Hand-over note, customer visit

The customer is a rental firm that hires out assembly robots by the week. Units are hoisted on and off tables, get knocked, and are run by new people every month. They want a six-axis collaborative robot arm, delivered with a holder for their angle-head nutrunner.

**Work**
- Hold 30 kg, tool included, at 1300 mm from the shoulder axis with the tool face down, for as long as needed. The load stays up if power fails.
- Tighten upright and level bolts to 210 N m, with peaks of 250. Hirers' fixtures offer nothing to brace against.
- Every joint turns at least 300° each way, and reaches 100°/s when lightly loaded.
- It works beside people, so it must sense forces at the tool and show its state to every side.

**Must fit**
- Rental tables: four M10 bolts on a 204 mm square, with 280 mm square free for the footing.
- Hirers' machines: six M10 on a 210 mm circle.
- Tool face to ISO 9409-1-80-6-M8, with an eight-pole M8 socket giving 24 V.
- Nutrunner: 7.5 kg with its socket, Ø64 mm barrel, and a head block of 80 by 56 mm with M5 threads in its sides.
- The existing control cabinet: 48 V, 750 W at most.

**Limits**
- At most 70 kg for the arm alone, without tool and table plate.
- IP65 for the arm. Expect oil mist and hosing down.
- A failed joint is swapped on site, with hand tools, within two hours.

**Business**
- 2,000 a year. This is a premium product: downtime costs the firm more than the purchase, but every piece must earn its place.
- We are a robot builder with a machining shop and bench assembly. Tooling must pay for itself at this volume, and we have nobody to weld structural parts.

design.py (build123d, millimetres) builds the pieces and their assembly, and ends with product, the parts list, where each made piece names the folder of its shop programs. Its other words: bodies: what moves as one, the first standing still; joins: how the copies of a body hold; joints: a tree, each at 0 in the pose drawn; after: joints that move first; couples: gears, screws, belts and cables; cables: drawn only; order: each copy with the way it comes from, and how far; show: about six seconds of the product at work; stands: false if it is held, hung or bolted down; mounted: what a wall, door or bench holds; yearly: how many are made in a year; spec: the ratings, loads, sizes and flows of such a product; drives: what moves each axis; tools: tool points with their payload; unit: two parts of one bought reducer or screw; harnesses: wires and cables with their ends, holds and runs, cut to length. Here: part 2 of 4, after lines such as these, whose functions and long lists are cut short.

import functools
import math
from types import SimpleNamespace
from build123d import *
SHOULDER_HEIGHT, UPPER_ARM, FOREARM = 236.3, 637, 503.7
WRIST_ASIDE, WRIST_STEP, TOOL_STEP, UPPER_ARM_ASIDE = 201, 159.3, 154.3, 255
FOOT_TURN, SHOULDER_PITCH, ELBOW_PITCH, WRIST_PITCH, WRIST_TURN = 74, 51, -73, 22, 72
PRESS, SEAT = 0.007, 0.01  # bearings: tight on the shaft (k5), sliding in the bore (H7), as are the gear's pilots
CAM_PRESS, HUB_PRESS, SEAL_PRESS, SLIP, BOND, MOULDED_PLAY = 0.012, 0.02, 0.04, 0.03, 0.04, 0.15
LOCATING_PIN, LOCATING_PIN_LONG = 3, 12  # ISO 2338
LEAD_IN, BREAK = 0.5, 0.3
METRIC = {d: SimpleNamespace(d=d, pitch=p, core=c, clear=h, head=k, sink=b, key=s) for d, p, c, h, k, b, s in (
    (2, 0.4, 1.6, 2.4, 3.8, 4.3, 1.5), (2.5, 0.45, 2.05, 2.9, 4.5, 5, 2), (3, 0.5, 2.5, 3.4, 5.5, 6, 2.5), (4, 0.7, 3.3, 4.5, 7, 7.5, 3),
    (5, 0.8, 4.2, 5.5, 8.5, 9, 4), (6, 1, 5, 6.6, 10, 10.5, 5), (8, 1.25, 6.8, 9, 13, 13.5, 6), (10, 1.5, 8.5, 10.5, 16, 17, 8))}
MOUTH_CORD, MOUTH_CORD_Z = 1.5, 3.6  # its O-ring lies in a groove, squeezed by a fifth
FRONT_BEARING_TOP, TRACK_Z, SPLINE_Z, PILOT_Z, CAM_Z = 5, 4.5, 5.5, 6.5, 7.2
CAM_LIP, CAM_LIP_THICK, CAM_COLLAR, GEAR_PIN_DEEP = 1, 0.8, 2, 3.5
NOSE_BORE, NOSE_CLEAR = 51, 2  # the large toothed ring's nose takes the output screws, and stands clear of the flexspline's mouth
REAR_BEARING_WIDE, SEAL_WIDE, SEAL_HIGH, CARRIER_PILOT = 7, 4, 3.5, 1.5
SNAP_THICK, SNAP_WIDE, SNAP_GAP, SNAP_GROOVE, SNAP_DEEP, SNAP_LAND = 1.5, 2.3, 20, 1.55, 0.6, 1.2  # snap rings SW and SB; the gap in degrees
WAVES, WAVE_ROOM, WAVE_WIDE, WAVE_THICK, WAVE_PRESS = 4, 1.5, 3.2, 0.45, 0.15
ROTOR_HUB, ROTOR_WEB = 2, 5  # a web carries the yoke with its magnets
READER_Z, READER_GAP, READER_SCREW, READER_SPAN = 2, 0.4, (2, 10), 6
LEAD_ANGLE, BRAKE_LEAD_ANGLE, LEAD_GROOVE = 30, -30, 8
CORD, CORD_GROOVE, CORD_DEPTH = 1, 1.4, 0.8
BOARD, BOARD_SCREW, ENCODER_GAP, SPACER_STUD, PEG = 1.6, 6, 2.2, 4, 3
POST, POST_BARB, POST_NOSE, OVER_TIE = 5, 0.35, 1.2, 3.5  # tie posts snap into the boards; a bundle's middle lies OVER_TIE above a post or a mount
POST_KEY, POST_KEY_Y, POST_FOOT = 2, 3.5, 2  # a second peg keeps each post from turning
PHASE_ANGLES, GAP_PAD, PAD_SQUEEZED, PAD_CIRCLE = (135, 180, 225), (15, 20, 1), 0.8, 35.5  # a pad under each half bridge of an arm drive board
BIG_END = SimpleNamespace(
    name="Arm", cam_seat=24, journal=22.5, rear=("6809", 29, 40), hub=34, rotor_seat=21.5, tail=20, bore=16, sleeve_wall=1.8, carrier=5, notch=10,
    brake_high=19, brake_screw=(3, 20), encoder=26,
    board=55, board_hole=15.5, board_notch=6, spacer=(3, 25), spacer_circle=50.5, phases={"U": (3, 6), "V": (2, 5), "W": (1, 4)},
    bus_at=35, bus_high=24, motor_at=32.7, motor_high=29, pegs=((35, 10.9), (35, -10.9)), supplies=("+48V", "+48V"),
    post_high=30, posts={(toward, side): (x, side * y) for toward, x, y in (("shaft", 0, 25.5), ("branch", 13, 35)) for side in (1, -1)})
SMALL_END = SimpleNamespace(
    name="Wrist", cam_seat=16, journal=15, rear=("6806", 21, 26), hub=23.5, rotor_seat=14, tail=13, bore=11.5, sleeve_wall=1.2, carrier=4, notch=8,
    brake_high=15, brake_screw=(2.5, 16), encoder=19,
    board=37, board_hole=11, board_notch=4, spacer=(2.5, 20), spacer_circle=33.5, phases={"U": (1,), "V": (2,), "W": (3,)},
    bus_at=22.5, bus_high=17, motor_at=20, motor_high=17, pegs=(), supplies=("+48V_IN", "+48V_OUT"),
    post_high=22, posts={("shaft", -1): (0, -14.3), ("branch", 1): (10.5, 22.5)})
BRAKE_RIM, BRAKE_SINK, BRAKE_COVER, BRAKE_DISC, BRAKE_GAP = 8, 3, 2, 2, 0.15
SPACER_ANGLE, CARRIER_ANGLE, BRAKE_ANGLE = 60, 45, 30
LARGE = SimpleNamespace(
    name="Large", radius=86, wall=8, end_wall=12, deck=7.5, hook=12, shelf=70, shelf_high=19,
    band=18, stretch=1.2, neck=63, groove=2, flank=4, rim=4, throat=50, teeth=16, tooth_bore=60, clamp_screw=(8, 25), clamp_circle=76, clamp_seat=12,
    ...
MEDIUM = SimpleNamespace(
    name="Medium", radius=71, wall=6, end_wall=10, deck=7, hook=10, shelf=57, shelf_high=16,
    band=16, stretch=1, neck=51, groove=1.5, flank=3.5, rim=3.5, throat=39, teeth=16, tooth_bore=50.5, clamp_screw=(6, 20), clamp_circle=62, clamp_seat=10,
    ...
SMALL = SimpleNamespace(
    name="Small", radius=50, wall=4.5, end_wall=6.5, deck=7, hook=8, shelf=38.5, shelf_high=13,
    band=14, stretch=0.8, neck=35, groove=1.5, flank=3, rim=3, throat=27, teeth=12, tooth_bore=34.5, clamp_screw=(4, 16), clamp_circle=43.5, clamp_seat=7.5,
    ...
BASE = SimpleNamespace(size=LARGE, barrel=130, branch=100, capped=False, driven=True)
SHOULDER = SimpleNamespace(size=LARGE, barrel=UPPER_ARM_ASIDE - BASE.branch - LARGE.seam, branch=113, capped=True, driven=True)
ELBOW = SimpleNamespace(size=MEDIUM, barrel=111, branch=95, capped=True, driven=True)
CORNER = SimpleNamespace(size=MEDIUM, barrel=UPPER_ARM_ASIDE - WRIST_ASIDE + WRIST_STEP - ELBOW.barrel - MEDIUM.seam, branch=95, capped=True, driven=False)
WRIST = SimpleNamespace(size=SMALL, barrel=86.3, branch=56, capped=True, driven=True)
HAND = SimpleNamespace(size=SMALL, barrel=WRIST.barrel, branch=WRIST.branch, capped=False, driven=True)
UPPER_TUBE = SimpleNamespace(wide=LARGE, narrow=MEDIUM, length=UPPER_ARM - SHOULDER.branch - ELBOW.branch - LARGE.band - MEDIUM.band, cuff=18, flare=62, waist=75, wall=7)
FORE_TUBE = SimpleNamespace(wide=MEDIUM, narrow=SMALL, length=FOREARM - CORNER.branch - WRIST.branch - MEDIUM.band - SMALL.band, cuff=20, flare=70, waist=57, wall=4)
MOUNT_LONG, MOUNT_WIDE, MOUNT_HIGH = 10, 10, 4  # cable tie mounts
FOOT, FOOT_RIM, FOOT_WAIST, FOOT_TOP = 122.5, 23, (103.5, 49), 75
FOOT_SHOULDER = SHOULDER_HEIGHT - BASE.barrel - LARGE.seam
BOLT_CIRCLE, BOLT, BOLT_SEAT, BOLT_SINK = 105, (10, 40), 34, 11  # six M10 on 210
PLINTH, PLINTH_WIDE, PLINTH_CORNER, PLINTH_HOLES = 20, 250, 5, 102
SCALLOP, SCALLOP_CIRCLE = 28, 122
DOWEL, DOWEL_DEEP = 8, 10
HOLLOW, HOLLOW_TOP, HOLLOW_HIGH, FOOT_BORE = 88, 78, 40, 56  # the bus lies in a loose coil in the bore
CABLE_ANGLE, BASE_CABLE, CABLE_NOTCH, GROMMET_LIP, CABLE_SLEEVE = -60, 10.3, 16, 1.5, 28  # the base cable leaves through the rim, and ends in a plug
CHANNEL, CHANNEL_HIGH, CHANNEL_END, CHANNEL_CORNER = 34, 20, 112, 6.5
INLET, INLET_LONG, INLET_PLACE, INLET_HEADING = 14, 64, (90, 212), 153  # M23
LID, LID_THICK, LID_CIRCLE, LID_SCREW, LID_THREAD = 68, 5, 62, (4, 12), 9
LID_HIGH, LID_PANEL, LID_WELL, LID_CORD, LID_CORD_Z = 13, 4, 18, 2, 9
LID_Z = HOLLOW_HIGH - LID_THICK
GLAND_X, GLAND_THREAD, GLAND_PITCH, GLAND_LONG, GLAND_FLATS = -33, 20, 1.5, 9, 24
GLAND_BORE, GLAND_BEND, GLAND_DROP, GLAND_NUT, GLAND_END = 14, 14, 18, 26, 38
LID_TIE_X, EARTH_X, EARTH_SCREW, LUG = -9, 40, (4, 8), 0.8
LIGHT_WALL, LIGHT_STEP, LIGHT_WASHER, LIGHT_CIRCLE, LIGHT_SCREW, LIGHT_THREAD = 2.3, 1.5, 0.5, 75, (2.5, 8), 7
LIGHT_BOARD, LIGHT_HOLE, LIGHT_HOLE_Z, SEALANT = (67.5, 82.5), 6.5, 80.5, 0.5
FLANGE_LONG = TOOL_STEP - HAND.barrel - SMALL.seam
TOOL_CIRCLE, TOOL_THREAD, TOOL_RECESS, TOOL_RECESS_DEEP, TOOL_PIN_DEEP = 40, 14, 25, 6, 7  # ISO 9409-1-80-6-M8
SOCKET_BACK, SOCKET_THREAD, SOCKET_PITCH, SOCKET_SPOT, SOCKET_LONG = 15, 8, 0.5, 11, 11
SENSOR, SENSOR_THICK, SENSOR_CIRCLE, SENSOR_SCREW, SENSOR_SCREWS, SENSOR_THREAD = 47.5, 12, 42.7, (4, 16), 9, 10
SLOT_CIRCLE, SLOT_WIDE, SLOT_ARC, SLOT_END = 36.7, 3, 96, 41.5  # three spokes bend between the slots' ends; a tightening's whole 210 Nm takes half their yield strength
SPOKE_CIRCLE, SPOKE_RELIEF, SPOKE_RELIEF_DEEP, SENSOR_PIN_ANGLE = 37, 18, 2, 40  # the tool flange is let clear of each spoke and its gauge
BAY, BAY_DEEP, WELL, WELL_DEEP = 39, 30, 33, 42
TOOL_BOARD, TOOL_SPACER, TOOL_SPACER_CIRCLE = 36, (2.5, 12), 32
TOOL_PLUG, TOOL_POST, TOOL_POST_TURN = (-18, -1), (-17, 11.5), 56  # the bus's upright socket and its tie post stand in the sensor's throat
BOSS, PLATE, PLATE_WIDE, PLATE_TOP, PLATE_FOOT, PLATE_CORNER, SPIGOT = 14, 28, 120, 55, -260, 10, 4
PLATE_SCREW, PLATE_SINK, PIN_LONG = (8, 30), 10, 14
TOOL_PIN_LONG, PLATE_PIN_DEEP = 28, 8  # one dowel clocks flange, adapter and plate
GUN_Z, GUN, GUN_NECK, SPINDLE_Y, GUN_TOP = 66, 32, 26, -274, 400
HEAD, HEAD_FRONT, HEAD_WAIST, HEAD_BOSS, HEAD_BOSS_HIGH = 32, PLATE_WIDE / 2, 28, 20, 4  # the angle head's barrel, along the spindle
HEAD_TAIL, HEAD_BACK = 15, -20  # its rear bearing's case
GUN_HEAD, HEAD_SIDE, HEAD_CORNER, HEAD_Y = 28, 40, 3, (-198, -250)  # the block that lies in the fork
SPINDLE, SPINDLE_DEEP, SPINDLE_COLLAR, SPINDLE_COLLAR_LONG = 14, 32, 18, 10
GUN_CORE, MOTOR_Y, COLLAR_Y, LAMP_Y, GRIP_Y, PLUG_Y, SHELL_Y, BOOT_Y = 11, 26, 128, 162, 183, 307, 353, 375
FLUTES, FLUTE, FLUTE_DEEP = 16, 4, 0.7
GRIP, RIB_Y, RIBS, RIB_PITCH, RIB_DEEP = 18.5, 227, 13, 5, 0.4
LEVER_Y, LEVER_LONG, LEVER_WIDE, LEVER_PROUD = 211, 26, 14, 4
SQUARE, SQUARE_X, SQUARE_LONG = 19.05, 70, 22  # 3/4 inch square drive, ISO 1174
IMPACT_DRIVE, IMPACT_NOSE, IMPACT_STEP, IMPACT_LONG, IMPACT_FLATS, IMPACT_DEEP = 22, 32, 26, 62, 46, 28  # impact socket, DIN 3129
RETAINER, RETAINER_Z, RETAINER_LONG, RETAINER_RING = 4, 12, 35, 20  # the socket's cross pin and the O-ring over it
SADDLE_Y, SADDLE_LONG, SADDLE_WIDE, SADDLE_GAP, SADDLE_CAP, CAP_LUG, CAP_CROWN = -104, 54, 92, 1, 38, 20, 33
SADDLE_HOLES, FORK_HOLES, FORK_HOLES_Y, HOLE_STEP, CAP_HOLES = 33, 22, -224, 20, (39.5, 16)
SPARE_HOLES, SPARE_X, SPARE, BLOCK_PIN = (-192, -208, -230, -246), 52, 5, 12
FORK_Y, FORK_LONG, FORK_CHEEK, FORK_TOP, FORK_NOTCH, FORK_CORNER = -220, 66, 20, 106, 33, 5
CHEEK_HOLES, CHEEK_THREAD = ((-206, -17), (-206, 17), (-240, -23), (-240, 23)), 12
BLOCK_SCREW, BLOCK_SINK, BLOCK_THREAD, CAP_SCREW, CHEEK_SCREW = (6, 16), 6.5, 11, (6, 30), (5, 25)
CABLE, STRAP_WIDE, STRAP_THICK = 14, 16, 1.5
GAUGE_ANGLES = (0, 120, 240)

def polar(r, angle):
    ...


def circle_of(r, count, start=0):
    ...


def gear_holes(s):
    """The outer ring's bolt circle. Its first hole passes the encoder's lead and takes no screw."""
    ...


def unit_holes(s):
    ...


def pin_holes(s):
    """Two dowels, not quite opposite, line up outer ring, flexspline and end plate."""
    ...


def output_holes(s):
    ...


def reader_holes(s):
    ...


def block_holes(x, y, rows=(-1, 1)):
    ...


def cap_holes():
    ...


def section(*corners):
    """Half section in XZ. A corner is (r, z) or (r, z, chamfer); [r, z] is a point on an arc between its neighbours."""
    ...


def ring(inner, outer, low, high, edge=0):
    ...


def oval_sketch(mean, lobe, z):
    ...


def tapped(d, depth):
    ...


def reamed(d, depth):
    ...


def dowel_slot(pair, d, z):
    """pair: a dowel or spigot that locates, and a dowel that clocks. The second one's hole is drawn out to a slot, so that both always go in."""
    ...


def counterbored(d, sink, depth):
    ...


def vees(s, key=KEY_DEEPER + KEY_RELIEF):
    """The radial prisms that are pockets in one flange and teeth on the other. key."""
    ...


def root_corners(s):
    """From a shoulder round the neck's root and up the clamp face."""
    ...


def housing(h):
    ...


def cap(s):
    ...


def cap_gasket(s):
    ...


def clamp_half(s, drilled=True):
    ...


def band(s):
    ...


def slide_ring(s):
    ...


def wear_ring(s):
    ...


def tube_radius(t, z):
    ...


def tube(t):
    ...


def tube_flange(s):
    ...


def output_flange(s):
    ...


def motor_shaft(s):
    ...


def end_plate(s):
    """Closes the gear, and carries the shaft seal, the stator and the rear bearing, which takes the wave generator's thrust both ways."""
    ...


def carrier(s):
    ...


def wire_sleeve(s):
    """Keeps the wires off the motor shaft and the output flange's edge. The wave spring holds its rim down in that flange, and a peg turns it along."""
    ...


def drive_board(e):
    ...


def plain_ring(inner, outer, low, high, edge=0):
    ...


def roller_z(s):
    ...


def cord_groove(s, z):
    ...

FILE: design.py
def outer_ring(s):
    bore, seal, z = s.race + 0.05, s.neck + SEAL_HIGH, roller_z(s)
    with BuildPart() as part:
        revolve(section((seal, s.ring_z, BREAK), (s.ring - SLIP, s.ring_z, BREAK), (s.ring - SLIP, s.rim_z, BREAK), (bore, s.rim_z), (bore, z + s.roller), (bore + s.roller, z), (bore, z - s.roller),
                        (bore, s.ring_z + 1 + SEAL_WIDE), (seal, s.ring_z + 1 + SEAL_WIDE)), Axis.Z)
        revolve(cord_groove(s, s.rim_z), Axis.Z, mode=Mode.SUBTRACT)
        with Locations(*gear_holes(s)):
            Hole(METRIC[s.gear_screw[0]].clear / 2)
        with Locations(*[(x, y, s.rim_z) for x, y in unit_holes(s)]):
            Hole(s.unit_screw[0] / 2, s.unit_screw[1] - 2)
        with Locations(*[(x, y, s.rim_z) for x, y in pin_holes(s)]):
            Hole(LOCATING_PIN / 2, s.rim_z - s.pin_z)
        with Locations(*[Location((x, y, s.ring_z), (180, 0, 0)) for x, y in reader_holes(s)]):
            Hole(READER_SCREW[0] / 2, 7)
    return part.part


def inner_race(s):
    """Its lip centres the toothed ring."""
    z, top = roller_z(s), s.rim_z - 1.5
    with BuildPart() as part:
        revolve(section((s.mesh + 0.7, s.race_z), (s.neck + SEAT, s.race_z), (s.neck + SEAT, s.lip_z, BREAK), (s.race, s.lip_z),
                        (s.race, z - s.roller), (s.race + s.roller, z), (s.race, z + s.roller), (s.race, top), (s.mesh + 0.7, top, LEAD_IN)), Axis.Z)
        with Locations(*output_holes(s)):
            Hole(s.output_screw[0] / 2)
    return part.part


def toothed_ring(s):
    with BuildPart() as part:
        revolve(section((s.pilot, SPLINE_Z), (s.neck, SPLINE_Z), (s.neck, s.race_z, LEAD_IN), (s.mesh + 0.1, s.race_z, BREAK), (s.mesh + 0.1, PILOT_Z + 0.5), (s.pilot, PILOT_Z + 0.5)), Axis.Z)
        with Locations(*output_holes(s)):
            Hole(METRIC[s.output_screw[0]].clear / 2)
    return part.part


def toothed_race(s):
    """Toothed ring and inner race in one piece of tempered steel. The output screws end in its nose, ahead of the teeth, so that no hole passes beside these."""
    z, top, floor, teeth, relief = roller_z(s), s.rim_z - 1.5, s.cam_z - NOSE_CLEAR, s.mesh + 0.1, s.mesh + 0.7
    with BuildPart() as part:
        revolve(section((s.pilot, SPLINE_Z), (s.neck, SPLINE_Z, LEAD_IN), (s.neck, s.lip_z), (s.race, s.lip_z, BREAK), (s.race, z - s.roller), (s.race + s.roller, z), (s.race, z + s.roller), (s.race, top),
                        (relief, top, LEAD_IN), (relief, s.race_z), (teeth, s.race_z, BREAK), (teeth, s.cam_z), (relief, s.cam_z), (relief, floor),
                        (NOSE_BORE, floor), (NOSE_BORE, PILOT_Z + 0.5), (s.pilot, PILOT_Z + 0.5)), Axis.Z)
        with Locations(*[Location((x, y, SPLINE_Z), (180, 0, 0)) for x, y in output_holes(s)]):
            Hole(s.output_screw[0] / 2, floor - SPLINE_Z)
    return part.part


def flexspline(s):
    wall, web = 0.5, (s.rim_z + s.plate_z) / 2
    with BuildPart() as part:
        revolve(section((s.cup, s.cam_z, BREAK), (s.mesh, s.cam_z), (s.mesh, s.race_z), (s.cup + wall, s.race_z + 2), (s.cup + wall, web - wall / 2, 0.6), (s.brim, web - wall / 2), (s.brim + 0.5, s.rim_z),
                        (s.ring - SLIP, s.rim_z), (s.ring - SLIP, s.plate_z), (s.brim + 0.5, s.plate_z), (s.brim, web + wall / 2), (s.cup, web + wall / 2, 0.9)), Axis.Z)
        revolve(cord_groove(s, s.plate_z), Axis.Z, mode=Mode.SUBTRACT)
        with Locations(*gear_holes(s)):
            Hole(METRIC[s.gear_screw[0]].clear / 2)
        with Locations(*unit_holes(s)):
            Hole(METRIC[s.unit_screw[0]].clear / 2)
        with Locations(*pin_holes(s)):
            Hole(LOCATING_PIN / 2)
    return part.part


def wave_cam(s):
    """Comes ground and matched with its gear set. The flexible bearing stands between its lip and the shaft's collar."""
    top = s.cam_z + s.cam_wide
    with BuildPart() as part:
        extrude(oval_sketch(s.cam, s.lobe, s.cam_z), s.cam_wide)
        revolve(ring(0, s.cam + s.lobe + CAM_LIP, top, top + CAM_LIP_THICK), Axis.Z)
        with Locations(Location((0, 0, s.cam_z), (180, 0, 0))):
            CounterSinkHole(s.end.cam_seat, s.end.cam_seat + LEAD_IN, counter_sink_angle=90)
    return part.part


def flexible_bearing(s):
    with BuildPart() as part:
        extrude(oval_sketch(s.cup - s.lobe - 0.05, s.lobe, s.cam_z), s.cam_wide)
        extrude(oval_sketch(s.cam, s.lobe, s.cam_z), s.cam_wide, mode=Mode.SUBTRACT)
    return part.part


def bearing_ring(bore, outside, wide, outer):
    seat, race = outside if outer else bore, bore + 0.33 * (outside - bore) + 0.05 * outer
    with BuildPart() as part:
        revolve(section((seat, 0, 0.4), (race, 0, 0.4), (race, wide / 2 - 1.5), (race + 1.5, wide / 2), (race, wide / 2 + 1.5), (race, wide, 0.4), (seat, wide, 0.4)), Axis.Z)
    return part.part


def front_bearing(s, outer):
    return bearing_ring(s.front_journal, s.front[1], s.front_wide, outer)


def rear_bearing(e, outer):
    return bearing_ring(e.journal, e.rear[1], REAR_BEARING_WIDE, outer)


def lip_seal(shaft):
    outer = shaft + SEAL_HIGH + SEAL_PRESS
    with BuildPart() as part:
        revolve(section((shaft + 0.6, 0), (outer, 0, 0.4), (outer, SEAL_WIDE), (outer - 1, SEAL_WIDE), (outer - 1, 1), (shaft + 1.4, 1), (shaft + 0.8, SEAL_WIDE - 0.5), (shaft - 0.1, SEAL_WIDE - 0.5),
                        (shaft - 0.1, SEAL_WIDE - 1.3)), Axis.Z)
    return part.part


def o_ring(radius, cord=CORD):
    with BuildPart() as part:
        Torus(radius, cord / 2)
    return part.part


def snap_ring(inner):
    with BuildPart() as part:
        revolve(ring(inner, inner + SNAP_WIDE, 0, SNAP_THICK), Axis.Z, 360 - SNAP_GAP)
    return part.part


def wave_spring(s):
    """Presses on the front bearing's outer ring, which floats, and so preloads both bearings of the motor shaft."""
    outer, swing, count = s.front[1] - 0.2, (WAVE_ROOM - WAVE_THICK) / 2 + WAVE_PRESS, 12 * WAVES
    rims = [Edge.make_spline([(*polar(r, 360 * k / count), (WAVE_ROOM + side * WAVE_THICK) / 2 + polar(swing, 360 * WAVES * k / count)[0]) for k in range(count)],
                             periodic=True, parameters=list(range(count + 1))) for r, side in ((outer - WAVE_WIDE, -1), (outer, -1), (outer, 1), (outer - WAVE_WIDE, 1))]
    with BuildPart() as part:
        add(Solid(Shell([Face.make_surface_from_curves(a, b) for a, b in zip(rims, rims[1:] + rims[:1])])).fix())
    return part.part


def encoder_track(s):
    with BuildPart() as part:
        revolve(section((s.pilot, TRACK_Z, BREAK), (s.track, TRACK_Z), (s.track, SPLINE_Z), (s.pilot, SPLINE_Z)), Axis.Z)
        with Locations(*output_holes(s)):
            Hole(METRIC[s.output_screw[0]].clear / 2)
    return part.part


def encoder_reader(s):
    arc, nose = 2 * math.degrees((READER_SPAN + 4) / s.gear_circle), TRACK_Z - READER_GAP
    with BuildPart() as part:
        revolve(Rot(0, 0, LEAD_ANGLE - arc / 2) * section((s.neck + 0.6, READER_Z), (s.ring - 1, READER_Z), (s.ring - 1, s.ring_z), (s.track + 0.6, s.ring_z), (s.track + 0.6, nose), (s.neck + 0.6, nose)), Axis.Z, arc)
        with Locations(*reader_holes(s)):
            Hole(METRIC[READER_SCREW[0]].clear / 2)
    return part.part


def stator(s):
    low, high, bore, coil = s.stack_z, s.stack_z + s.stack, s.rotor + 0.5, s.stator - 1.8
    with BuildPart() as part:
        revolve(section((bore, low), (bore + 1, low), (bore + 1, low - s.turns, 1.5), (coil, low - s.turns, 1.5), (coil, low), (s.stator - BOND, low, BREAK), (s.stator - BOND, high),
                        (coil, high), (coil, high + s.turns, 0.8), (bore + 1, high + s.turns, 1.5), (bore + 1, high), (bore, high)), Axis.Z)
    return part.part


def rotor(s):
    low, high = s.stack_z, s.stack_z + s.stack + 1
    deep = (high - low - ROTOR_WEB) / 2
    with BuildPart() as part:
        revolve(ring(s.end.rotor_seat, s.rotor, low, high, 0.25), Axis.Z)
        for z in (low, high - deep):
            revolve(ring(s.end.rotor_seat + ROTOR_HUB, s.rotor - s.yoke, z, z + deep), Axis.Z, mode=Mode.SUBTRACT)
    return part.part


def brake_body(s):
    """Magnet yoke, springs, armature and cover plate."""
    e, cover = s.end, s.end.brake_high - BRAKE_COVER
    with BuildPart() as part:
        revolve(ring(e.tail + 2.5, s.brake.radius, 0, e.brake_high, LEAD_IN), Axis.Z)
        revolve(ring(e.tail, s.brake.radius - BRAKE_RIM + 0.5, cover - BRAKE_DISC - BRAKE_GAP, cover + BRAKE_GAP), Axis.Z, mode=Mode.SUBTRACT)
        with Locations((0, 0, e.brake_high)), PolarLocations(s.brake_circle, 3, BRAKE_ANGLE):
            counterbored(e.brake_screw[0], BRAKE_SINK, e.brake_high)
    return part.part


def brake_disc(s):
    # The disc floats on the splines of its hub
    e, cover = s.end, s.end.brake_high - BRAKE_COVER
    with BuildPart() as part:
        revolve(ring(e.tail, e.tail + 2, 0, e.brake_high + 0.5, 0.2), Axis.Z)
        revolve(ring(e.tail + 1, s.brake.radius - BRAKE_RIM, cover - BRAKE_DISC, cover), Axis.Z)
    return part.part


def encoder_ring(e):
    return plain_ring(e.tail + HUB_PRESS + BOND, e.encoder, 0, e.spacer[1] - e.brake_high - 0.5 - ENCODER_GAP, BREAK)


def cap_screw(d, length):
    m = METRIC[d]
    with BuildPart() as part:
        revolve(section((0, -length), (d / 2, -length, min(0.12 * d, 0.6)), (d / 2, 0), (m.head / 2, 0), (m.head / 2, d, d / 10), (0, d)), Axis.Z)
        with BuildSketch(Plane.XY.offset(d)):
            RegularPolygon(m.key / 2, 6, major_radius=False)
        extrude(amount=-0.55 * d, mode=Mode.SUBTRACT)
    return part.part


def spacer(d, length):
    with BuildPart() as part:
        with BuildSketch():
            RegularPolygon(METRIC[d].head / 2, 6, major_radius=False)
        extrude(amount=length)
        Cylinder(d / 2, SPACER_STUD, align=(Align.CENTER, Align.CENTER, Align.MAX))
        with Locations((0, 0, length)):
            Hole(d / 2, BOARD_SCREW)
    return part.part


def make_gap_pad():
    with BuildPart() as part:
        Box(*GAP_PAD, align=(Align.CENTER, Align.CENTER, Align.MAX))
    return part.part


def tie_post(e):
    peg = PEG / 2 - 0.05
    with BuildPart() as part:
        revolve(section((0, -BOARD - POST_NOSE), (peg - 0.3, -BOARD - POST_NOSE), (PEG / 2 + POST_BARB, -BOARD), (peg, -BOARD), (peg, 0), (POST / 2, 0), (POST / 2, e.post_high), (0, e.post_high)), Axis.Z)
        Box(1, POST, BOARD + POST_NOSE, align=(Align.CENTER, Align.CENTER, Align.MAX), mode=Mode.SUBTRACT)
        with BuildSketch():
            SlotCenterPoint((0, POST_KEY_Y / 2), (0, POST_KEY_Y), POST_KEY + 1)
        extrude(amount=POST_FOOT)
        with Locations((0, POST_KEY_Y)):
            Cylinder(POST_KEY / 2 - 0.05, BOARD, align=(Align.CENTER, Align.CENTER, Align.MAX))
        with Locations((0, 0, e.post_high - 2)):
            Box(2.8, POST, 1.6, mode=Mode.SUBTRACT)
    return part.part


def make_tie_mount():
    with BuildPart() as part:
        Box(MOUNT_HIGH, MOUNT_WIDE / 2, MOUNT_LONG, align=(Align.MAX, Align.CENTER, Align.CENTER))
        with Locations((-MOUNT_HIGH / 2, 0, 0)):
            Box(1.6, MOUNT_WIDE, 4, mode=Mode.SUBTRACT)
    return part.part


# ================================================================ foot
def foot_section():
    s, step, deck = LARGE, LARGE.radius - LIGHT_WALL - SEALANT, FOOT_TOP + LIGHT_STEP
    x, z = polar(s.root, 225)
    flank, face = FOOT_SHOULDER + s.groove, FOOT_SHOULDER + s.face
    return section((HOLLOW, 0, 1), (FOOT, 0, LEAD_IN), (FOOT, FOOT_RIM), list(FOOT_WAIST), (s.radius, FOOT_TOP), (step, FOOT_TOP), (step, deck, BREAK),
                   (s.neck + s.root, deck), [s.neck + s.root + x, deck + s.root + z], (s.neck, deck + s.root), (s.neck, flank), (s.tip, flank + s.flank), (s.tip, face),
                   (FOOT_BORE, face), (FOOT_BORE, HOLLOW_HIGH, LEAD_IN), (HOLLOW_TOP, HOLLOW_HIGH))

def make_foot():
    with BuildPart() as part:
        revolve(foot_section(), Axis.Z)
        with Locations((0, 0, FOOT_SHOULDER)):
            add(vees(LARGE), mode=Mode.SUBTRACT)
        with BuildSketch(Plane.XY.offset(BOLT_SEAT)):
            with PolarLocations(SCALLOP_CIRCLE, 6, 30):
                Circle(SCALLOP)
        extrude(amount=FOOT_TOP, mode=Mode.SUBTRACT)
        with Locations((0, 0, BOLT_SEAT)), PolarLocations(BOLT_CIRCLE, 6, 30):
            counterbored(BOLT[0], BOLT_SINK, BOLT_SEAT)
        with BuildSketch(Plane.XY.rotated((0, 0, CABLE_ANGLE))):
            RectangleRounded(CHANNEL_END, CHANNEL, CHANNEL_CORNER, align=(Align.MIN, Align.CENTER))
        extrude(amount=CHANNEL_HIGH, mode=Mode.SUBTRACT)
        with BuildSketch(Plane.YZ.rotated((0, 0, CABLE_ANGLE))):
            SlotCenterToCenter(CABLE_NOTCH, CABLE_NOTCH, rotation=90)
        extrude(amount=FOOT, mode=Mode.SUBTRACT)
        with Locations(Rot(180, 0, 0)), PolarLocations(BOLT_CIRCLE, 2):
            reamed(DOWEL, DOWEL_DEEP)
        extrude(dowel_slot(circle_of(BOLT_CIRCLE, 2), DOWEL, 0), DOWEL_DEEP, mode=Mode.SUBTRACT)
        with Locations(Location((0, 0, HOLLOW_HIGH), (180, 0, 0))), PolarLocations(LID_CIRCLE, 6, 30):
            tapped(LID_SCREW[0], LID_THREAD)
        with Locations((0, 0, FOOT_TOP + LIGHT_STEP)), PolarLocations(LIGHT_CIRCLE, 4, 15):
            tapped(LIGHT_SCREW[0], LIGHT_THREAD)
        with Locations(Location((LARGE.neck + 1, 0, LIGHT_HOLE_Z), (0, 90, 0))):
            Hole(LIGHT_HOLE / 2, LARGE.neck - FOOT_BORE + 2)
    return part.part


def plinth_holes():
    return [(x * PLINTH_HOLES, y * PLINTH_HOLES) for x in (-1, 1) for y in (-1, 1)]


def make_base_plate():
    with BuildPart() as part:
        with BuildSketch():
            RectangleRounded(PLINTH_WIDE, PLINTH_WIDE, PLINTH_CORNER)
        extrude(amount=-PLINTH)
        chamfer(faces().filter_by(Plane.XY).edges(), LEAD_IN)
        with Locations(*plinth_holes()):
            counterbored(BOLT[0], BOLT_SINK, PLINTH)
        with PolarLocations(BOLT_CIRCLE, 6, 30):
            Hole(BOLT[0] / 2)
        with PolarLocations(BOLT_CIRCLE, 2):
            reamed(DOWEL, PIN_LONG / 2)
    return part.part


def make_light_ring():
    r, lean = LARGE.radius, 0.15
    with BuildPart() as part:
        revolve(section((r - LIGHT_WALL, FOOT_TOP), (r + lean, FOOT_TOP), (r, FOOT_SHOULDER, BREAK), (LARGE.tip + 1, FOOT_SHOULDER), (LARGE.tip + 1, FOOT_SHOULDER - LIGHT_WALL),
                        (r - LIGHT_WALL - lean, FOOT_SHOULDER - LIGHT_WALL, LEAD_IN)), Axis.Z)
    return part.part


def make_light_board():
    with BuildPart() as part:
        with BuildSketch():
            Circle(LIGHT_BOARD[1])
            Circle(LIGHT_BOARD[0], mode=Mode.SUBTRACT)
            with PolarLocations(LIGHT_CIRCLE, 4, 15):
                Circle(LIGHT_SCREW[0] / 2 + 0.1, mode=Mode.SUBTRACT)
        extrude(amount=BOARD)
    return part.part


def lid_groove():
    """Root, lower and upper flank."""
    return FOOT_BORE - CORD_DEPTH * LID_CORD, LID_CORD_Z - CORD_GROOVE * LID_CORD / 2, LID_CORD_Z + CORD_GROOVE * LID_CORD / 2


def inlet_plate_section():
    pilot, (root, low, high) = FOOT_BORE - 2 * SLIP, lid_groove()
    return section((0, 0), (LID, 0, LEAD_IN), (LID, LID_THICK, BREAK), (pilot, LID_THICK), (pilot, low), (root, low), (root, high), (pilot, high), (pilot, LID_HIGH, 1), (0, LID_HIGH))


def make_inlet_plate():
    with BuildPart() as part:
        revolve(inlet_plate_section(), Axis.Z)
        with PolarLocations(LID_CIRCLE, 6, 30):
            Hole(METRIC[LID_SCREW[0]].clear / 2)
        with Locations((EARTH_X, 0, LID_HIGH)):
            tapped(EARTH_SCREW[0], EARTH_SCREW[1] + 0.5)
        with Locations((GLAND_X, 0, LID_HIGH)):
            CounterBoreHole(GLAND_THREAD / 2 + 0.25, LID_WELL, LID_HIGH - LID_PANEL)
    return part.part


def make_cable_gland():
    """Its cap nut grips and seals the jacket and earths the screen; the bare cores go round the elbow."""
    outlet = Plane((GLAND_NUT, 0, -GLAND_DROP), (0, 1, 0), (1, 0, 0))
    with BuildPart() as part:
        with BuildLine(Plane.XZ) as middle:
            FilletPolyline((0, GLAND_LONG), (0, -GLAND_DROP), (GLAND_NUT + 4, -GLAND_DROP), radius=GLAND_BEND)
        for plane, thick in ((Plane.XY, -3), (outlet, GLAND_END - GLAND_NUT)):
            with BuildSketch(plane):
                RegularPolygon(GLAND_FLATS / 2, 6, major_radius=False)
                Circle(BASE_CABLE / 2, mode=Mode.SUBTRACT)
            extrude(amount=thick)
        for d, mode in ((GLAND_THREAD, Mode.ADD), (GLAND_BORE, Mode.SUBTRACT)):
            with BuildSketch(Plane.XY.offset(GLAND_LONG)):
                Circle(d / 2)
            sweep(path=middle.wire(), mode=mode)
    return part.part


def make_inlet_nut():
    with BuildPart() as part:
        with BuildSketch():
            RegularPolygon(GLAND_FLATS / 2, 6, major_radius=False)
            Circle(GLAND_THREAD / 2, mode=Mode.SUBTRACT)
        extrude(amount=4)
    return part.part


def make_cable_grommet():
    bore, neck, lip, long = BASE_CABLE / 2, CABLE_NOTCH / 2 + 0.1, CABLE_NOTCH / 2 + GROMMET_LIP, FOOT - CHANNEL_END
    with BuildPart() as part:
        revolve(section((bore, -GROMMET_LIP, LEAD_IN), (lip, -GROMMET_LIP, LEAD_IN), (lip, 0), (neck, 0), (neck, long), (lip, long), (lip, long + GROMMET_LIP, LEAD_IN), (bore, long + GROMMET_LIP, LEAD_IN)), Axis.Z)
        split(bisect_by=Plane.XZ.offset(CABLE_NOTCH / 2), keep=Keep.BOTTOM)
    return part.part


def make_inlet():
    """From the cable's end: gland nut, shell, knurled coupling ring and the pins."""
    with BuildPart() as part:
        revolve(section((0, 0), (9, 0, 1), (9, 12), (INLET - 1, 12, 1), (INLET - 1, 40), (INLET - 2, 40), (INLET - 2, 42), (INLET, 42, 1), (INLET, INLET_LONG, 1),
                        (11.5, INLET_LONG), (11.5, INLET_LONG - 14), (0, INLET_LONG - 14)), Axis.Z)
        with BuildSketch(Plane.XY.offset(3)):
            RegularPolygon(11, 6, major_radius=False)
        extrude(amount=8)
        with Locations((0, 0, 53)), PolarLocations(INLET + 0.5, 24, 7.5):
            Cylinder(1, 16, mode=Mode.SUBTRACT)
        for pin, spots in ((1, circle_of(7.5, 5)), (0.4, circle_of(3.2, 8))):
            with Locations((0, 0, INLET_LONG - 9)), Locations(*spots):
                Cylinder(pin, 10)
    return part.part


# ================================================================ tool flange
def sensor_section():
    s = SMALL
    return section((s.throat, -SENSOR_THICK, LEAD_IN), (SENSOR - SLIP, -SENSOR_THICK, LEAD_IN), (SENSOR - SLIP, 0), *root_corners(s), (s.tip, s.face), (s.throat, s.face))


def make_sensor_body():
    x, y = polar(SLOT_CIRCLE, 60 - SLOT_ARC / 2)
    with BuildPart() as part:
        revolve(sensor_section(), Axis.Z)
        add(vees(SMALL), mode=Mode.SUBTRACT)
        with BuildSketch(Plane.XY.offset(SMALL.root)):
            for angle in GAUGE_ANGLES:
                SlotArc(Edge.make_circle(SLOT_CIRCLE, start_angle=angle + 60 - SLOT_ARC / 2, end_angle=angle + 60 + SLOT_ARC / 2), SLOT_WIDE)
                with Locations(Rot(0, 0, angle)), Locations(*[((x + SLOT_END) / 2, side * y) for side in (1, -1)]):
                    SlotCenterToCenter(SLOT_END - x, SLOT_WIDE)
        extrude(amount=-SENSOR_THICK - SMALL.root, mode=Mode.SUBTRACT)
        with Locations(polar(SENSOR_CIRCLE, SENSOR_PIN_ANGLE)):
            Hole(LOCATING_PIN / 2)
        with PolarLocations(SENSOR_CIRCLE, SENSOR_SCREWS, 20):
            counterbored(SENSOR_SCREW[0], SENSOR_SCREW[0] + 0.2, SENSOR_THICK)
        with Locations(Location((0, 0, -SENSOR_THICK), (180, 0, 0))), PolarLocations(TOOL_SPACER_CIRCLE, 3, SPACER_ANGLE):
            tapped(TOOL_SPACER[0], SPACER_STUD + 1)
    return part.part


def tool_flange_section():
    r, face = SMALL.radius, -FLANGE_LONG
    return section((0, face + TOOL_RECESS_DEEP), (TOOL_RECESS, face + TOOL_RECESS_DEEP), (TOOL_RECESS, face, LEAD_IN), (r, face, 1), (r, 0, BREAK), (SENSOR, 0, LEAD_IN), (SENSOR, -SENSOR_THICK),
                   (BAY, -SENSOR_THICK, BREAK), (BAY, -BAY_DEEP), (WELL, -BAY_DEEP, LEAD_IN), (WELL, -WELL_DEEP), (0, -WELL_DEEP))


def make_tool_flange():
    with BuildPart() as part:
        revolve(tool_flange_section(), Axis.Z)
        with Locations(Location((0, 0, -FLANGE_LONG), (180, 0, 0))):
            with PolarLocations(TOOL_CIRCLE, 6, 30):
                tapped(PLATE_SCREW[0], TOOL_THREAD)
            with Locations((TOOL_CIRCLE, 0)):
                reamed(DOWEL, TOOL_PIN_DEEP)
        with Locations((*polar(SENSOR_CIRCLE, SENSOR_PIN_ANGLE), -SENSOR_THICK)):
            reamed(LOCATING_PIN, LOCATING_PIN_LONG / 2)
        with Locations((0, 0, -SENSOR_THICK)), PolarLocations(SENSOR_CIRCLE, SENSOR_SCREWS, 20):
            tapped(SENSOR_SCREW[0], SENSOR_THREAD)
        with Locations(*[(*polar(SPOKE_CIRCLE, angle), -SENSOR_THICK) for angle in GAUGE_ANGLES]):
            Hole(SPOKE_RELIEF / 2, SPOKE_RELIEF_DEEP)
        with Locations(Location((SMALL.radius, 0, SOCKET_BACK - FLANGE_LONG), (0, 90, 0))):
            Hole(SOCKET_SPOT / 2, 1)
            Hole(SOCKET_THREAD / 2, SMALL.radius - WELL + 1)
    return part.part


TOOL_POST_PLACE = Pos(*TOOL_POST) * Rot(0, 0, TOOL_POST_TURN)


def make_tool_board():
    with BuildPart() as part:
        with BuildSketch():
            Circle(TOOL_BOARD)
            with PolarLocations(TOOL_SPACER_CIRCLE, 3, SPACER_ANGLE):
                Circle(TOOL_SPACER[0] / 2 + 0.1, mode=Mode.SUBTRACT)
            with Locations(TOOL_POST_PLACE):
                Circle(PEG / 2, mode=Mode.SUBTRACT)
                with Locations((0, POST_KEY_Y)):
                    Circle(POST_KEY / 2, mode=Mode.SUBTRACT)
        extrude(amount=BOARD)
    return part.part


def make_tool_socket():
    with BuildPart() as part:
        revolve(section((0, -SOCKET_LONG), (SOCKET_THREAD / 2, -SOCKET_LONG, BREAK), (SOCKET_THREAD / 2, 0), (5, 0), (5, 3, LEAD_IN), (3.5, 3), (3.5, 1), (0, 1)), Axis.Z)
        with Locations((0, 0, 1)), Locations((0, 0), *circle_of(2, 7)):
            Hole(0.4, 3)
    return part.part


def make_strain_gauge():
    with BuildPart() as part:
        Box(8, 9, 0.3, align=(Align.CENTER, Align.CENTER, Align.MAX))
    return part.part


# ================================================================ tool
def make_tool_plate():
    with BuildPart() as part:
        with BuildSketch(Plane.XY.offset(BOSS)):
            with Locations((0, (PLATE_TOP + PLATE_FOOT) / 2)):
                RectangleRounded(PLATE_WIDE, PLATE_TOP - PLATE_FOOT, PLATE_CORNER)
        extrude(amount=PLATE - BOSS)
        chamfer(faces().filter_by(Plane.XY).edges(), LEAD_IN)
        with Locations((0, 0, PLATE)), PolarLocations(TOOL_CIRCLE, 6, 30):
            counterbored(PLATE_SCREW[0], PLATE_SINK, PLATE)
        with Locations(*[Location((x, y, BOSS), (180, 0, 0)) for x, y in block_holes(SADDLE_HOLES, SADDLE_Y) + block_holes(FORK_HOLES, FORK_HOLES_Y)]):
            counterbored(BLOCK_SCREW[0], BLOCK_SINK, PLATE)
        with Locations(*block_holes(SADDLE_HOLES, SADDLE_Y, [0]), *block_holes(FORK_HOLES, FORK_HOLES_Y, [0]), *[(SPARE_X, y) for y in SPARE_HOLES]):
            Hole(SPARE / 2)
        with Locations(Location((0, 0, BOSS), (180, 0, 0))):
            Hole(TOOL_RECESS, SPIGOT + 1)
            with Locations((-TOOL_CIRCLE, 0)):
                reamed(DOWEL, PLATE_PIN_DEEP)
        extrude(dowel_slot([(0, 0), (-TOOL_CIRCLE, 0)], DOWEL, BOSS), PLATE_PIN_DEEP, mode=Mode.SUBTRACT)
    return part.part


def adapter_section():
    spigot, bore = TOOL_RECESS - SLIP, TOOL_RECESS - 7
    return section((bore, -SPIGOT), (spigot, -SPIGOT, LEAD_IN), (spigot, 0), (SMALL.radius, 0, 1), (SMALL.radius, BOSS, LEAD_IN), (spigot, BOSS), (spigot, BOSS + SPIGOT, LEAD_IN), (bore, BOSS + SPIGOT))


def make_adapter():
    with BuildPart() as part:
        revolve(adapter_section(), Axis.Z)
        with PolarLocations(TOOL_CIRCLE, 6, 30):
            Hole(METRIC[PLATE_SCREW[0]].clear / 2)
        with Locations((-TOOL_CIRCLE, 0)):
            Hole(DOWEL / 2)
    return part.part


def block_dowel_holes(x, y):
    with Locations(*[Location((*at, PLATE), (180, 0, 0)) for at in block_holes(x, y, [0])]):
        reamed(SPARE, BLOCK_PIN / 2)
    extrude(dowel_slot(block_holes(x, y, [0]), SPARE, PLATE), BLOCK_PIN / 2, mode=Mode.SUBTRACT)


def gun_seat():
    with Locations(Location((0, SADDLE_Y, GUN_Z), (90, 0, 0))):
        Cylinder(GUN, SADDLE_LONG, mode=Mode.SUBTRACT)


def make_saddle():
    top = GUN_Z - SADDLE_GAP / 2
    with BuildPart() as part:
        with Locations((0, SADDLE_Y, PLATE)):
            Box(SADDLE_WIDE, SADDLE_LONG, top - PLATE, align=(Align.CENTER, Align.CENTER, Align.MIN))
        gun_seat()
        with Locations(*[Location((x, y, PLATE), (180, 0, 0)) for x, y in block_holes(SADDLE_HOLES, SADDLE_Y)]):
            tapped(BLOCK_SCREW[0], BLOCK_THREAD)
        with Locations(*[(x, y, top) for x, y in cap_holes()]):
            tapped(CAP_SCREW[0], BLOCK_THREAD + 1)
        block_dowel_holes(SADDLE_HOLES, SADDLE_Y)
    return part.part


def make_saddle_cap():
    with BuildPart() as part:
        with Locations((0, SADDLE_Y, GUN_Z + SADDLE_GAP / 2)):
            Box(SADDLE_WIDE, SADDLE_LONG, SADDLE_CAP - SADDLE_GAP / 2, align=(Align.CENTER, Align.CENTER, Align.MIN))
        with Locations(*[(side * (CAP_CROWN + 10), SADDLE_Y, GUN_Z + CAP_LUG) for side in (1, -1)]):
            Box(20, SADDLE_LONG, SADDLE_CAP, align=(Align.CENTER, Align.CENTER, Align.MIN), mode=Mode.SUBTRACT)
        gun_seat()
        with Locations(*[(x, y, GUN_Z + CAP_LUG) for x, y in cap_holes()]):
            Hole(METRIC[CAP_SCREW[0]].clear / 2, CAP_LUG)
    return part.part


def make_fork():
    """Takes the nutrunner's reaction torque at its angle head."""
    half = HEAD_SIDE + FORK_CHEEK
    with BuildPart() as part:
        with Locations((0, FORK_Y, PLATE)):
            Box(2 * half, FORK_LONG, FORK_TOP - PLATE, align=(Align.CENTER, Align.CENTER, Align.MIN))
        fillet(edges().filter_by(Axis.X).group_by(Axis.Z)[-1], FORK_CORNER)
        with BuildSketch(Plane.XZ.offset(-FORK_Y)):
            with Locations((0, GUN_Z + GUN_HEAD)):
                RectangleRounded(2 * HEAD_SIDE, 4 * GUN_HEAD, HEAD_CORNER)
        extrude(amount=FORK_LONG, both=True, mode=Mode.SUBTRACT)
        with Locations(Location((0, SPINDLE_Y, GUN_Z), (0, 90, 0))):
            Cylinder(FORK_NOTCH, 2 * half, mode=Mode.SUBTRACT)
        with Locations(*[Location((x, y, PLATE), (180, 0, 0)) for x, y in block_holes(FORK_HOLES, FORK_HOLES_Y)]):
            Hole(BLOCK_SCREW[0] / 2, GUN_Z - PLATE)
        block_dowel_holes(FORK_HOLES, FORK_HOLES_Y)
        with Locations(*[Location((side * half, y, GUN_Z + z), (0, side * 90, 0)) for side in (1, -1) for y, z in CHEEK_HOLES]):
            counterbored(CHEEK_SCREW[0], CHEEK_SCREW[0] + 0.5, FORK_CHEEK + HEAD_CORNER)
    return part.part


def sunk_screw(at, d):
    """A screw's head, flush in a bought housing; at: on its surface, z outward."""
    with Locations(at):
        Hole(METRIC[d].sink / 2, 2)
        Cylinder(METRIC[d].head / 2, 2, align=(Align.CENTER, Align.CENTER, Align.MAX))
        Hole(METRIC[d].key / 2, 1.5)


SPINDLE_PLANE = Plane((0, SPINDLE_Y, GUN_Z), (0, 1, 0), (-1, 0, 0))


def spindle_section(play=0):
    low = HEAD_FRONT - SPINDLE_DEEP
    high = low + SPINDLE_COLLAR_LONG + play
    return section((0, low - play), (SPINDLE_COLLAR + play, low - play), (SPINDLE_COLLAR + play, high), (SPINDLE + play, high), (SPINDLE + play, SQUARE_X, BREAK), (0, SQUARE_X))


def make_nutrunner():
    along, across = Plane((0, 0, GUN_Z), (1, 0, 0), (0, 1, 0)), SPINDLE_PLANE
    with BuildPart() as part:
        revolve(along.location * section((0, HEAD_Y[0]), (GUN_NECK, HEAD_Y[0]), (GUN_NECK + 1, -165), (GUN, -155), (GUN, -40), (35, -32), (35, MOTOR_Y - 1), (GUN, MOTOR_Y), (GUN, COLLAR_Y), (GUN_CORE, COLLAR_Y), (GUN_CORE, GRIP_Y),
                                         (24, GRIP_Y), (24, 192), (GRIP, 197), (GRIP, 290), (23, 297), (23, PLUG_Y), (GUN_CORE, PLUG_Y), (GUN_CORE, BOOT_Y), (9, GUN_TOP), (0, GUN_TOP)), Axis(along.origin, along.z_dir))
        with BuildSketch(along.offset(COLLAR_Y)):
            with PolarLocations(GUN + FLUTE - FLUTE_DEEP, FLUTES):
                Circle(FLUTE)
        extrude(amount=MOTOR_Y + 2 - COLLAR_Y, mode=Mode.SUBTRACT)
        for y in range(RIB_Y, RIB_Y + RIBS * RIB_PITCH, RIB_PITCH):
            revolve(along.location * ring(GRIP - RIB_DEEP, GRIP + 1, y, y + 1.5), Axis(along.origin, along.z_dir), mode=Mode.SUBTRACT)
        with BuildSketch(across):
            with Locations((LEVER_Y - SPINDLE_Y, 0)):
                SlotOverall(LEVER_LONG, LEVER_WIDE)
        extrude(amount=GRIP + LEVER_PROUD)
        for r, y in ((GRIP, 240), (GUN, -44)):
            sunk_screw(Location((-r, y, GUN_Z), (0, -90, 0)), 2.5)
        with BuildSketch(along.offset(HEAD_Y[0])):
            RectangleRounded(2 * (HEAD_SIDE - SLIP), 2 * (GUN_HEAD - SLIP), HEAD_CORNER)
        extrude(amount=HEAD_Y[1] - HEAD_Y[0])
        with BuildSketch(along.offset(HEAD_Y[1])):
            Circle(HEAD_TAIL + 1)
        extrude(amount=SPINDLE_Y - HEAD_Y[1])
        revolve(across.location * section((0, HEAD_BACK), (HEAD_TAIL, HEAD_BACK, 3), (HEAD_TAIL, HEAD_WAIST + HEAD_TAIL - HEAD), (HEAD, HEAD_WAIST), (HEAD, HEAD_FRONT, 2), (HEAD_BOSS, HEAD_FRONT),
                                          (HEAD_BOSS, HEAD_FRONT + HEAD_BOSS_HIGH, 1), (0, HEAD_FRONT + HEAD_BOSS_HIGH)), Axis(across.origin, across.z_dir))
        revolve(across.location * spindle_section(2 * SLIP), Axis(across.origin, across.z_dir), mode=Mode.SUBTRACT)
        with Locations(*[Location((side * HEAD_SIDE, y, GUN_Z + z), (0, side * 90, 0)) for side in (1, -1) for y, z in CHEEK_HOLES]):
            Hole(CHEEK_SCREW[0] / 2, CHEEK_THREAD)
    return part.part


def make_nutrunner_spindle():
    with BuildPart() as part:
        revolve(spindle_section(), Axis.Z)
        with BuildSketch(Plane.XY.offset(SQUARE_X)):
            Rectangle(SQUARE, SQUARE)
        extrude(amount=SQUARE_LONG)
        chamfer(faces().sort_by(Axis.Z)[-1].edges(), 1)
        with Locations(Location((0, 0, SQUARE_X + RETAINER_Z), (0, 90, 0))):
            Hole(RETAINER / 2 + 0.1)
    return part.part


def make_nutrunner_collar():
    with BuildPart() as part:
        revolve(section((GUN_CORE, COLLAR_Y), (31, COLLAR_Y), (31, 145), (25, LAMP_Y), (GUN_CORE, LAMP_Y)), Axis.Z)
        sunk_screw(Location((-27.2, 0, 156), (0, -70, 0)), 2.5)
    return part.part


def make_nutrunner_lamp():
    return plain_ring(GUN_CORE, 21, LAMP_Y, GRIP_Y)


def make_nutrunner_plug():
    with BuildPart() as part:
        revolve(ring(GUN_CORE, 16, PLUG_Y, SHELL_Y, 1), Axis.Z)
        sunk_screw(Location((-16, 0, PLUG_Y + 8), (0, -90, 0)), 2)
    return part.part


def make_nutrunner_backshell():
    return plain_ring(GUN_CORE, 14, SHELL_Y, BOOT_Y, 1)


def make_impact_socket():
    with BuildPart() as part:
        revolve(section((0, 0), (IMPACT_DRIVE, 0, 2), (IMPACT_DRIVE, IMPACT_STEP, 2), (IMPACT_NOSE, IMPACT_STEP, 3), (IMPACT_NOSE, IMPACT_LONG, 2), (0, IMPACT_LONG)), Axis.Z)
        with BuildSketch():
            Rectangle(SQUARE + 0.1, SQUARE + 0.1)
        extrude(amount=SQUARE_LONG + 2, mode=Mode.SUBTRACT)
        revolve(ring(RETAINER_RING - RETAINER / 2 + 0.2, IMPACT_NOSE, RETAINER_Z - RETAINER / 2, RETAINER_Z + RETAINER / 2), Axis.Z, mode=Mode.SUBTRACT)
        with Locations(Location((0, 0, RETAINER_Z), (0, 90, 0))):
            Hole(RETAINER / 2 + 0.1)
        with BuildSketch(Plane.XY.offset(IMPACT_LONG)):
            RegularPolygon(IMPACT_FLATS / 2, 6, major_radius=False)
        extrude(amount=-IMPACT_DEEP, mode=Mode.SUBTRACT)
    return part.part


def strap_outline(r, grow):
    """Round a link of radius r and the cable that lies on it."""
    lug, small = r + CABLE / 2, CABLE / 2 + grow
    angle = math.degrees(math.acos((r - CABLE / 2) / lug))
    (a, b), (c, d) = polar(r + grow, angle), polar(small, angle)
    with BuildSketch() as sketch:
        with BuildLine():
            ThreePointArc((a, b), (-r - grow, 0), (a, -b))
            Line((a, -b), (lug + c, -d))
            ThreePointArc((lug + c, -d), (lug + small, 0), (lug + c, d))
            Line((lug + c, d), (a, b))
        make_face()
    return sketch.sketch


def strap(low, high):
    with BuildPart() as part:
        for grow, mode in ((STRAP_THICK, Mode.ADD), (0, Mode.SUBTRACT)):
            loft([Pos(0, 0, z) * strap_outline(r, grow) for r, z in ((low, -STRAP_WIDE / 2), (high, STRAP_WIDE / 2))], ruled=True, mode=mode)
    return part.part


def tube_strap(t, z):
    return strap(tube_radius(t, z - STRAP_WIDE / 2), tube_radius(t, z + STRAP_WIDE / 2))


# ================================================================ the pieces of each family
def make_base_housing():
    return housing(BASE)


def make_shoulder_housing():
    return housing(SHOULDER)


def make_elbow_housing():
    return housing(ELBOW)


def make_corner_housing():
    return housing(CORNER)


def make_wrist_housing():
    return housing(WRIST)


def make_hand_housing():
    return housing(HAND)


def make_upper_arm_tube():
    return tube(UPPER_TUBE)


def make_forearm_tube():
    return tube(FORE_TUBE)


def make_large_cap():
    return cap(LARGE)


def make_large_cap_gasket():
    return cap_gasket(LARGE)


def make_large_clamp_half():
    return clamp_half(LARGE)


def make_large_band():
    return band(LARGE)


def make_large_slide_ring():
    return slide_ring(LARGE)


def make_large_wear_ring():
    return wear_ring(LARGE)


def make_large_tube_flange():
    return tube_flange(LARGE)


def make_large_output_flange():
    return output_flange(LARGE)


def make_large_motor_shaft():
    return motor_shaft(LARGE)


def make_large_end_plate():
    return end_plate(LARGE)


def make_large_carrier():
    return carrier(LARGE)


def make_large_wire_sleeve():
    return wire_sleeve(LARGE)


def make_large_outer_ring():
    return outer_ring(LARGE)


def make_large_toothed_ring():
    return toothed_race(LARGE)


def make_large_flexspline():
    return flexspline(LARGE)


def make_large_cam():
    return wave_cam(LARGE)


def make_large_wave_spring():
    return wave_spring(LARGE)


def make_large_flexible_bearing():
    return flexible_bearing(LARGE)


def make_large_encoder_track():
    return encoder_track(LARGE)


def make_large_encoder_reader():
    return encoder_reader(LARGE)


def make_large_stator():
    return stator(LARGE)


def make_large_rotor():
    return rotor(LARGE)


def make_large_o_ring():
    return o_ring(LARGE.cord)


def make_large_mouth_o_ring():
    return o_ring(LARGE.mouth_cord, MOUTH_CORD)


def make_large_main_seal():
    return lip_seal(LARGE.neck)


def make_large_front_bearing_inner():
    return front_bearing(LARGE, outer=False)


def make_large_front_bearing_outer():
    return front_bearing(LARGE, outer=True)


def make_medium_cap():
    return cap(MEDIUM)


def make_medium_cap_gasket():
    return cap_gasket(MEDIUM)


def make_medium_clamp_half():
    return clamp_half(MEDIUM)


def make_medium_band():
    return band(MEDIUM)


def make_medium_slide_ring():
    return slide_ring(MEDIUM)


def make_medium_wear_ring():
    return wear_ring(MEDIUM)


def make_medium_tube_flange():
    return tube_flange(MEDIUM)


def make_medium_output_flange():
    return output_flange(MEDIUM)


def make_medium_motor_shaft():
    return motor_shaft(MEDIUM)


def make_medium_end_plate():
    return end_plate(MEDIUM)


def make_medium_carrier():
    return carrier(MEDIUM)


def make_medium_wire_sleeve():
    return wire_sleeve(MEDIUM)


def make_medium_outer_ring():
    return outer_ring(MEDIUM)


def make_medium_inner_race():
    return inner_race(MEDIUM)

def make_medium_toothed_ring():
    return toothed_ring(MEDIUM)


def make_medium_flexspline():
    return flexspline(MEDIUM)


def make_medium_cam():
    return wave_cam(MEDIUM)


def make_medium_wave_spring():
    return wave_spring(MEDIUM)


def make_medium_flexible_bearing():
    return flexible_bearing(MEDIUM)


def make_medium_encoder_track():
    return encoder_track(MEDIUM)


def make_medium_encoder_reader():
    return encoder_reader(MEDIUM)


def make_medium_stator():
    return stator(MEDIUM)


def make_medium_rotor():
    return rotor(MEDIUM)


def make_medium_o_ring():
    return o_ring(MEDIUM.cord)


def make_medium_mouth_o_ring():
    return o_ring(MEDIUM.mouth_cord, MOUTH_CORD)


def make_medium_main_seal():
    return lip_seal(MEDIUM.neck)


def make_medium_front_bearing_inner():
    return front_bearing(MEDIUM, outer=False)


def make_medium_front_bearing_outer():
    return front_bearing(MEDIUM, outer=True)


def make_small_cap():
    return cap(SMALL)


def make_small_cap_gasket():
    return cap_gasket(SMALL)


def make_small_clamp_half():
    return clamp_half(SMALL)


def make_small_band():
    return band(SMALL)


def make_small_slide_ring():
    return slide_ring(SMALL)


def make_small_wear_ring():
    return wear_ring(SMALL)


def make_small_tube_flange():
    return tube_flange(SMALL)


def make_small_output_flange():
    return output_flange(SMALL)


def make_small_motor_shaft():
    return motor_shaft(SMALL)


def make_small_end_plate():
    return end_plate(SMALL)


def make_small_carrier():
    return carrier(SMALL)


def make_small_wire_sleeve():
    return wire_sleeve(SMALL)


def make_small_outer_ring():
    return outer_ring(SMALL)


def make_small_inner_race():
    return inner_race(SMALL)


def make_small_toothed_ring():
    return toothed_ring(SMALL)


def make_small_flexspline():
    return flexspline(SMALL)


def make_small_cam():
    return wave_cam(SMALL)


def make_small_wave_spring():
    return wave_spring(SMALL)


def make_small_flexible_bearing():
    return flexible_bearing(SMALL)


def make_small_encoder_track():
    return encoder_track(SMALL)


def make_small_encoder_reader():
    return encoder_reader(SMALL)


def make_small_stator():
    return stator(SMALL)


def make_small_rotor():
    return rotor(SMALL)


def make_small_o_ring():
    return o_ring(SMALL.cord)


def make_small_mouth_o_ring():
    return o_ring(SMALL.mouth_cord, MOUTH_CORD)


def make_small_main_seal():
    return lip_seal(SMALL.neck)


def make_small_front_bearing_inner():
    return front_bearing(SMALL, outer=False)


def make_small_front_bearing_outer():
    return front_bearing(SMALL, outer=True)


def make_arm_drive_board():
    return drive_board(BIG_END)


def make_arm_brake():
    return brake_body(LARGE)


def make_arm_brake_disc():
    return brake_disc(LARGE)


def make_elbow_brake():
    return brake_body(MEDIUM)


def make_elbow_brake_disc():
    return brake_disc(MEDIUM)


def make_arm_encoder_ring():
    return encoder_ring(BIG_END)


def make_arm_shaft_seal():
    return lip_seal(BIG_END.journal)


def make_arm_shaft_ring():
    return snap_ring(BIG_END.journal - SNAP_DEEP)


def make_arm_bore_ring():
    return snap_ring(BIG_END.rear[1] + SNAP_DEEP - SNAP_WIDE)


def make_arm_tie_post():
    return tie_post(BIG_END)


def make_arm_spacer():
    return spacer(*BIG_END.spacer)


def make_arm_rear_bearing_inner():
    return rear_bearing(BIG_END, outer=False)


def make_arm_rear_bearing_outer():
    return rear_bearing(BIG_END, outer=True)


def make_wrist_drive_board():
    return drive_board(SMALL_END)


def make_wrist_brake():
    return brake_body(SMALL)


def make_wrist_brake_disc():
    return brake_disc(SMALL)


def make_wrist_encoder_ring():
    return encoder_ring(SMALL_END)


def make_wrist_shaft_seal():
    return lip_seal(SMALL_END.journal)


def make_wrist_shaft_ring():
    return snap_ring(SMALL_END.journal - SNAP_DEEP)


def make_wrist_bore_ring():
    return snap_ring(SMALL_END.rear[1] + SNAP_DEEP - SNAP_WIDE)


def make_wrist_tie_post():
    return tie_post(SMALL_END)


def make_wrist_spacer():
    return spacer(*SMALL_END.spacer)


def make_wrist_rear_bearing_inner():
    return rear_bearing(SMALL_END, outer=False)


def make_wrist_rear_bearing_outer():
    return rear_bearing(SMALL_END, outer=True)


def make_inlet_o_ring():
    return o_ring((FOOT_BORE + lid_groove()[0]) / 2, LID_CORD)


def make_socket_ring():
    return o_ring(RETAINER_RING, RETAINER)


def make_socket_pin():
    return plain_ring(0, RETAINER / 2, 0, RETAINER_LONG, 0.4)


def make_tool_spacer():
    return spacer(*TOOL_SPACER)


def make_light_washer():
    return plain_ring(1.35, 3, 0, LIGHT_WASHER)


def make_dowel():
    return plain_ring(0, DOWEL / 2, 0, PIN_LONG, 0.4)


def make_tool_dowel():
    return plain_ring(0, DOWEL / 2, 0, TOOL_PIN_LONG, 0.4)


def make_locating_pin():
    return plain_ring(0, LOCATING_PIN / 2, 0, LOCATING_PIN_LONG, BREAK)


def make_block_pin():
    return plain_ring(0, SPARE / 2, 0, BLOCK_PIN, 0.4)


def make_base_strap():
    return strap(LARGE.radius, LARGE.radius)


def make_wrist_strap():
    return strap(SMALL.radius, SMALL.radius)


def make_upper_arm_strap():
    return tube_strap(UPPER_TUBE, UPPER_STRAP_Z)


def make_forearm_strap():
    return tube_strap(FORE_TUBE, FORE_STRAP_Z)


# ================================================================ where everything stands
def frame(origin, x, z):
    return Plane(origin, x, z).location


def point(at, *xyz):
    return [round(v, 3) for v in (at * Pos(*xyz)).position]


def way(at, *xyz):
    return [round(v, 6) for v in (at * Pos(*xyz)).position - at.position]


ARM_AT = Pos(0, 0, PLINTH + SHOULDER_HEIGHT) * Rot(-SHOULDER_PITCH, 0, 0)
FORE_AT = ARM_AT * Pos(0, -UPPER_ARM, 0) * Rot(-ELBOW_PITCH, 0, 0)
WRIST_AT = FORE_AT * Pos(WRIST_ASIDE, -FOREARM, 0) * Rot(-WRIST_PITCH, 0, 0)
HAND_AT = WRIST_AT * Pos(0, 0, -WRIST_STEP) * Rot(0, 0, WRIST_TURN)
FOOT_AT = Pos(0, 0, PLINTH) * Rot(0, 0, FOOT_TURN)
LID_AT = FOOT_AT * Pos(0, 0, LID_Z) * Rot(0, 0, CABLE_ANGLE)
GLAND_AT, LID_TIE_AT = LID_AT * Pos(GLAND_X, 0, 0), LID_AT * Pos(LID_TIE_X, 0, LID_HIGH) * Rot(0, 90, 0)
GROMMET_AT = LID_AT * frame((CHANNEL_END, 0, CABLE_NOTCH / 2 - LID_Z), (0, 1, 0), (1, 0, 0))
INLET_AT = frame((*INLET_PLACE, INLET), (0, 0, 1), (*polar(1, INLET_HEADING), 0))
CORNER_AT = FORE_AT * frame((WRIST_ASIDE - WRIST_STEP, 0, 0), (0, -1, 0), (-1, 0, 0))
FLANGE_AT = HAND_AT * frame((TOOL_STEP - FLANGE_LONG, 0, 0), (0, -1, 0), (-1, 0, 0))
TOOL_AT = HAND_AT * frame((TOOL_STEP, 0, 0), (0, 1, 0), (1, 0, 0))
SPINDLE_AT = TOOL_AT * SPINDLE_PLANE.location
FLIP = Rot(180, 0, 0)
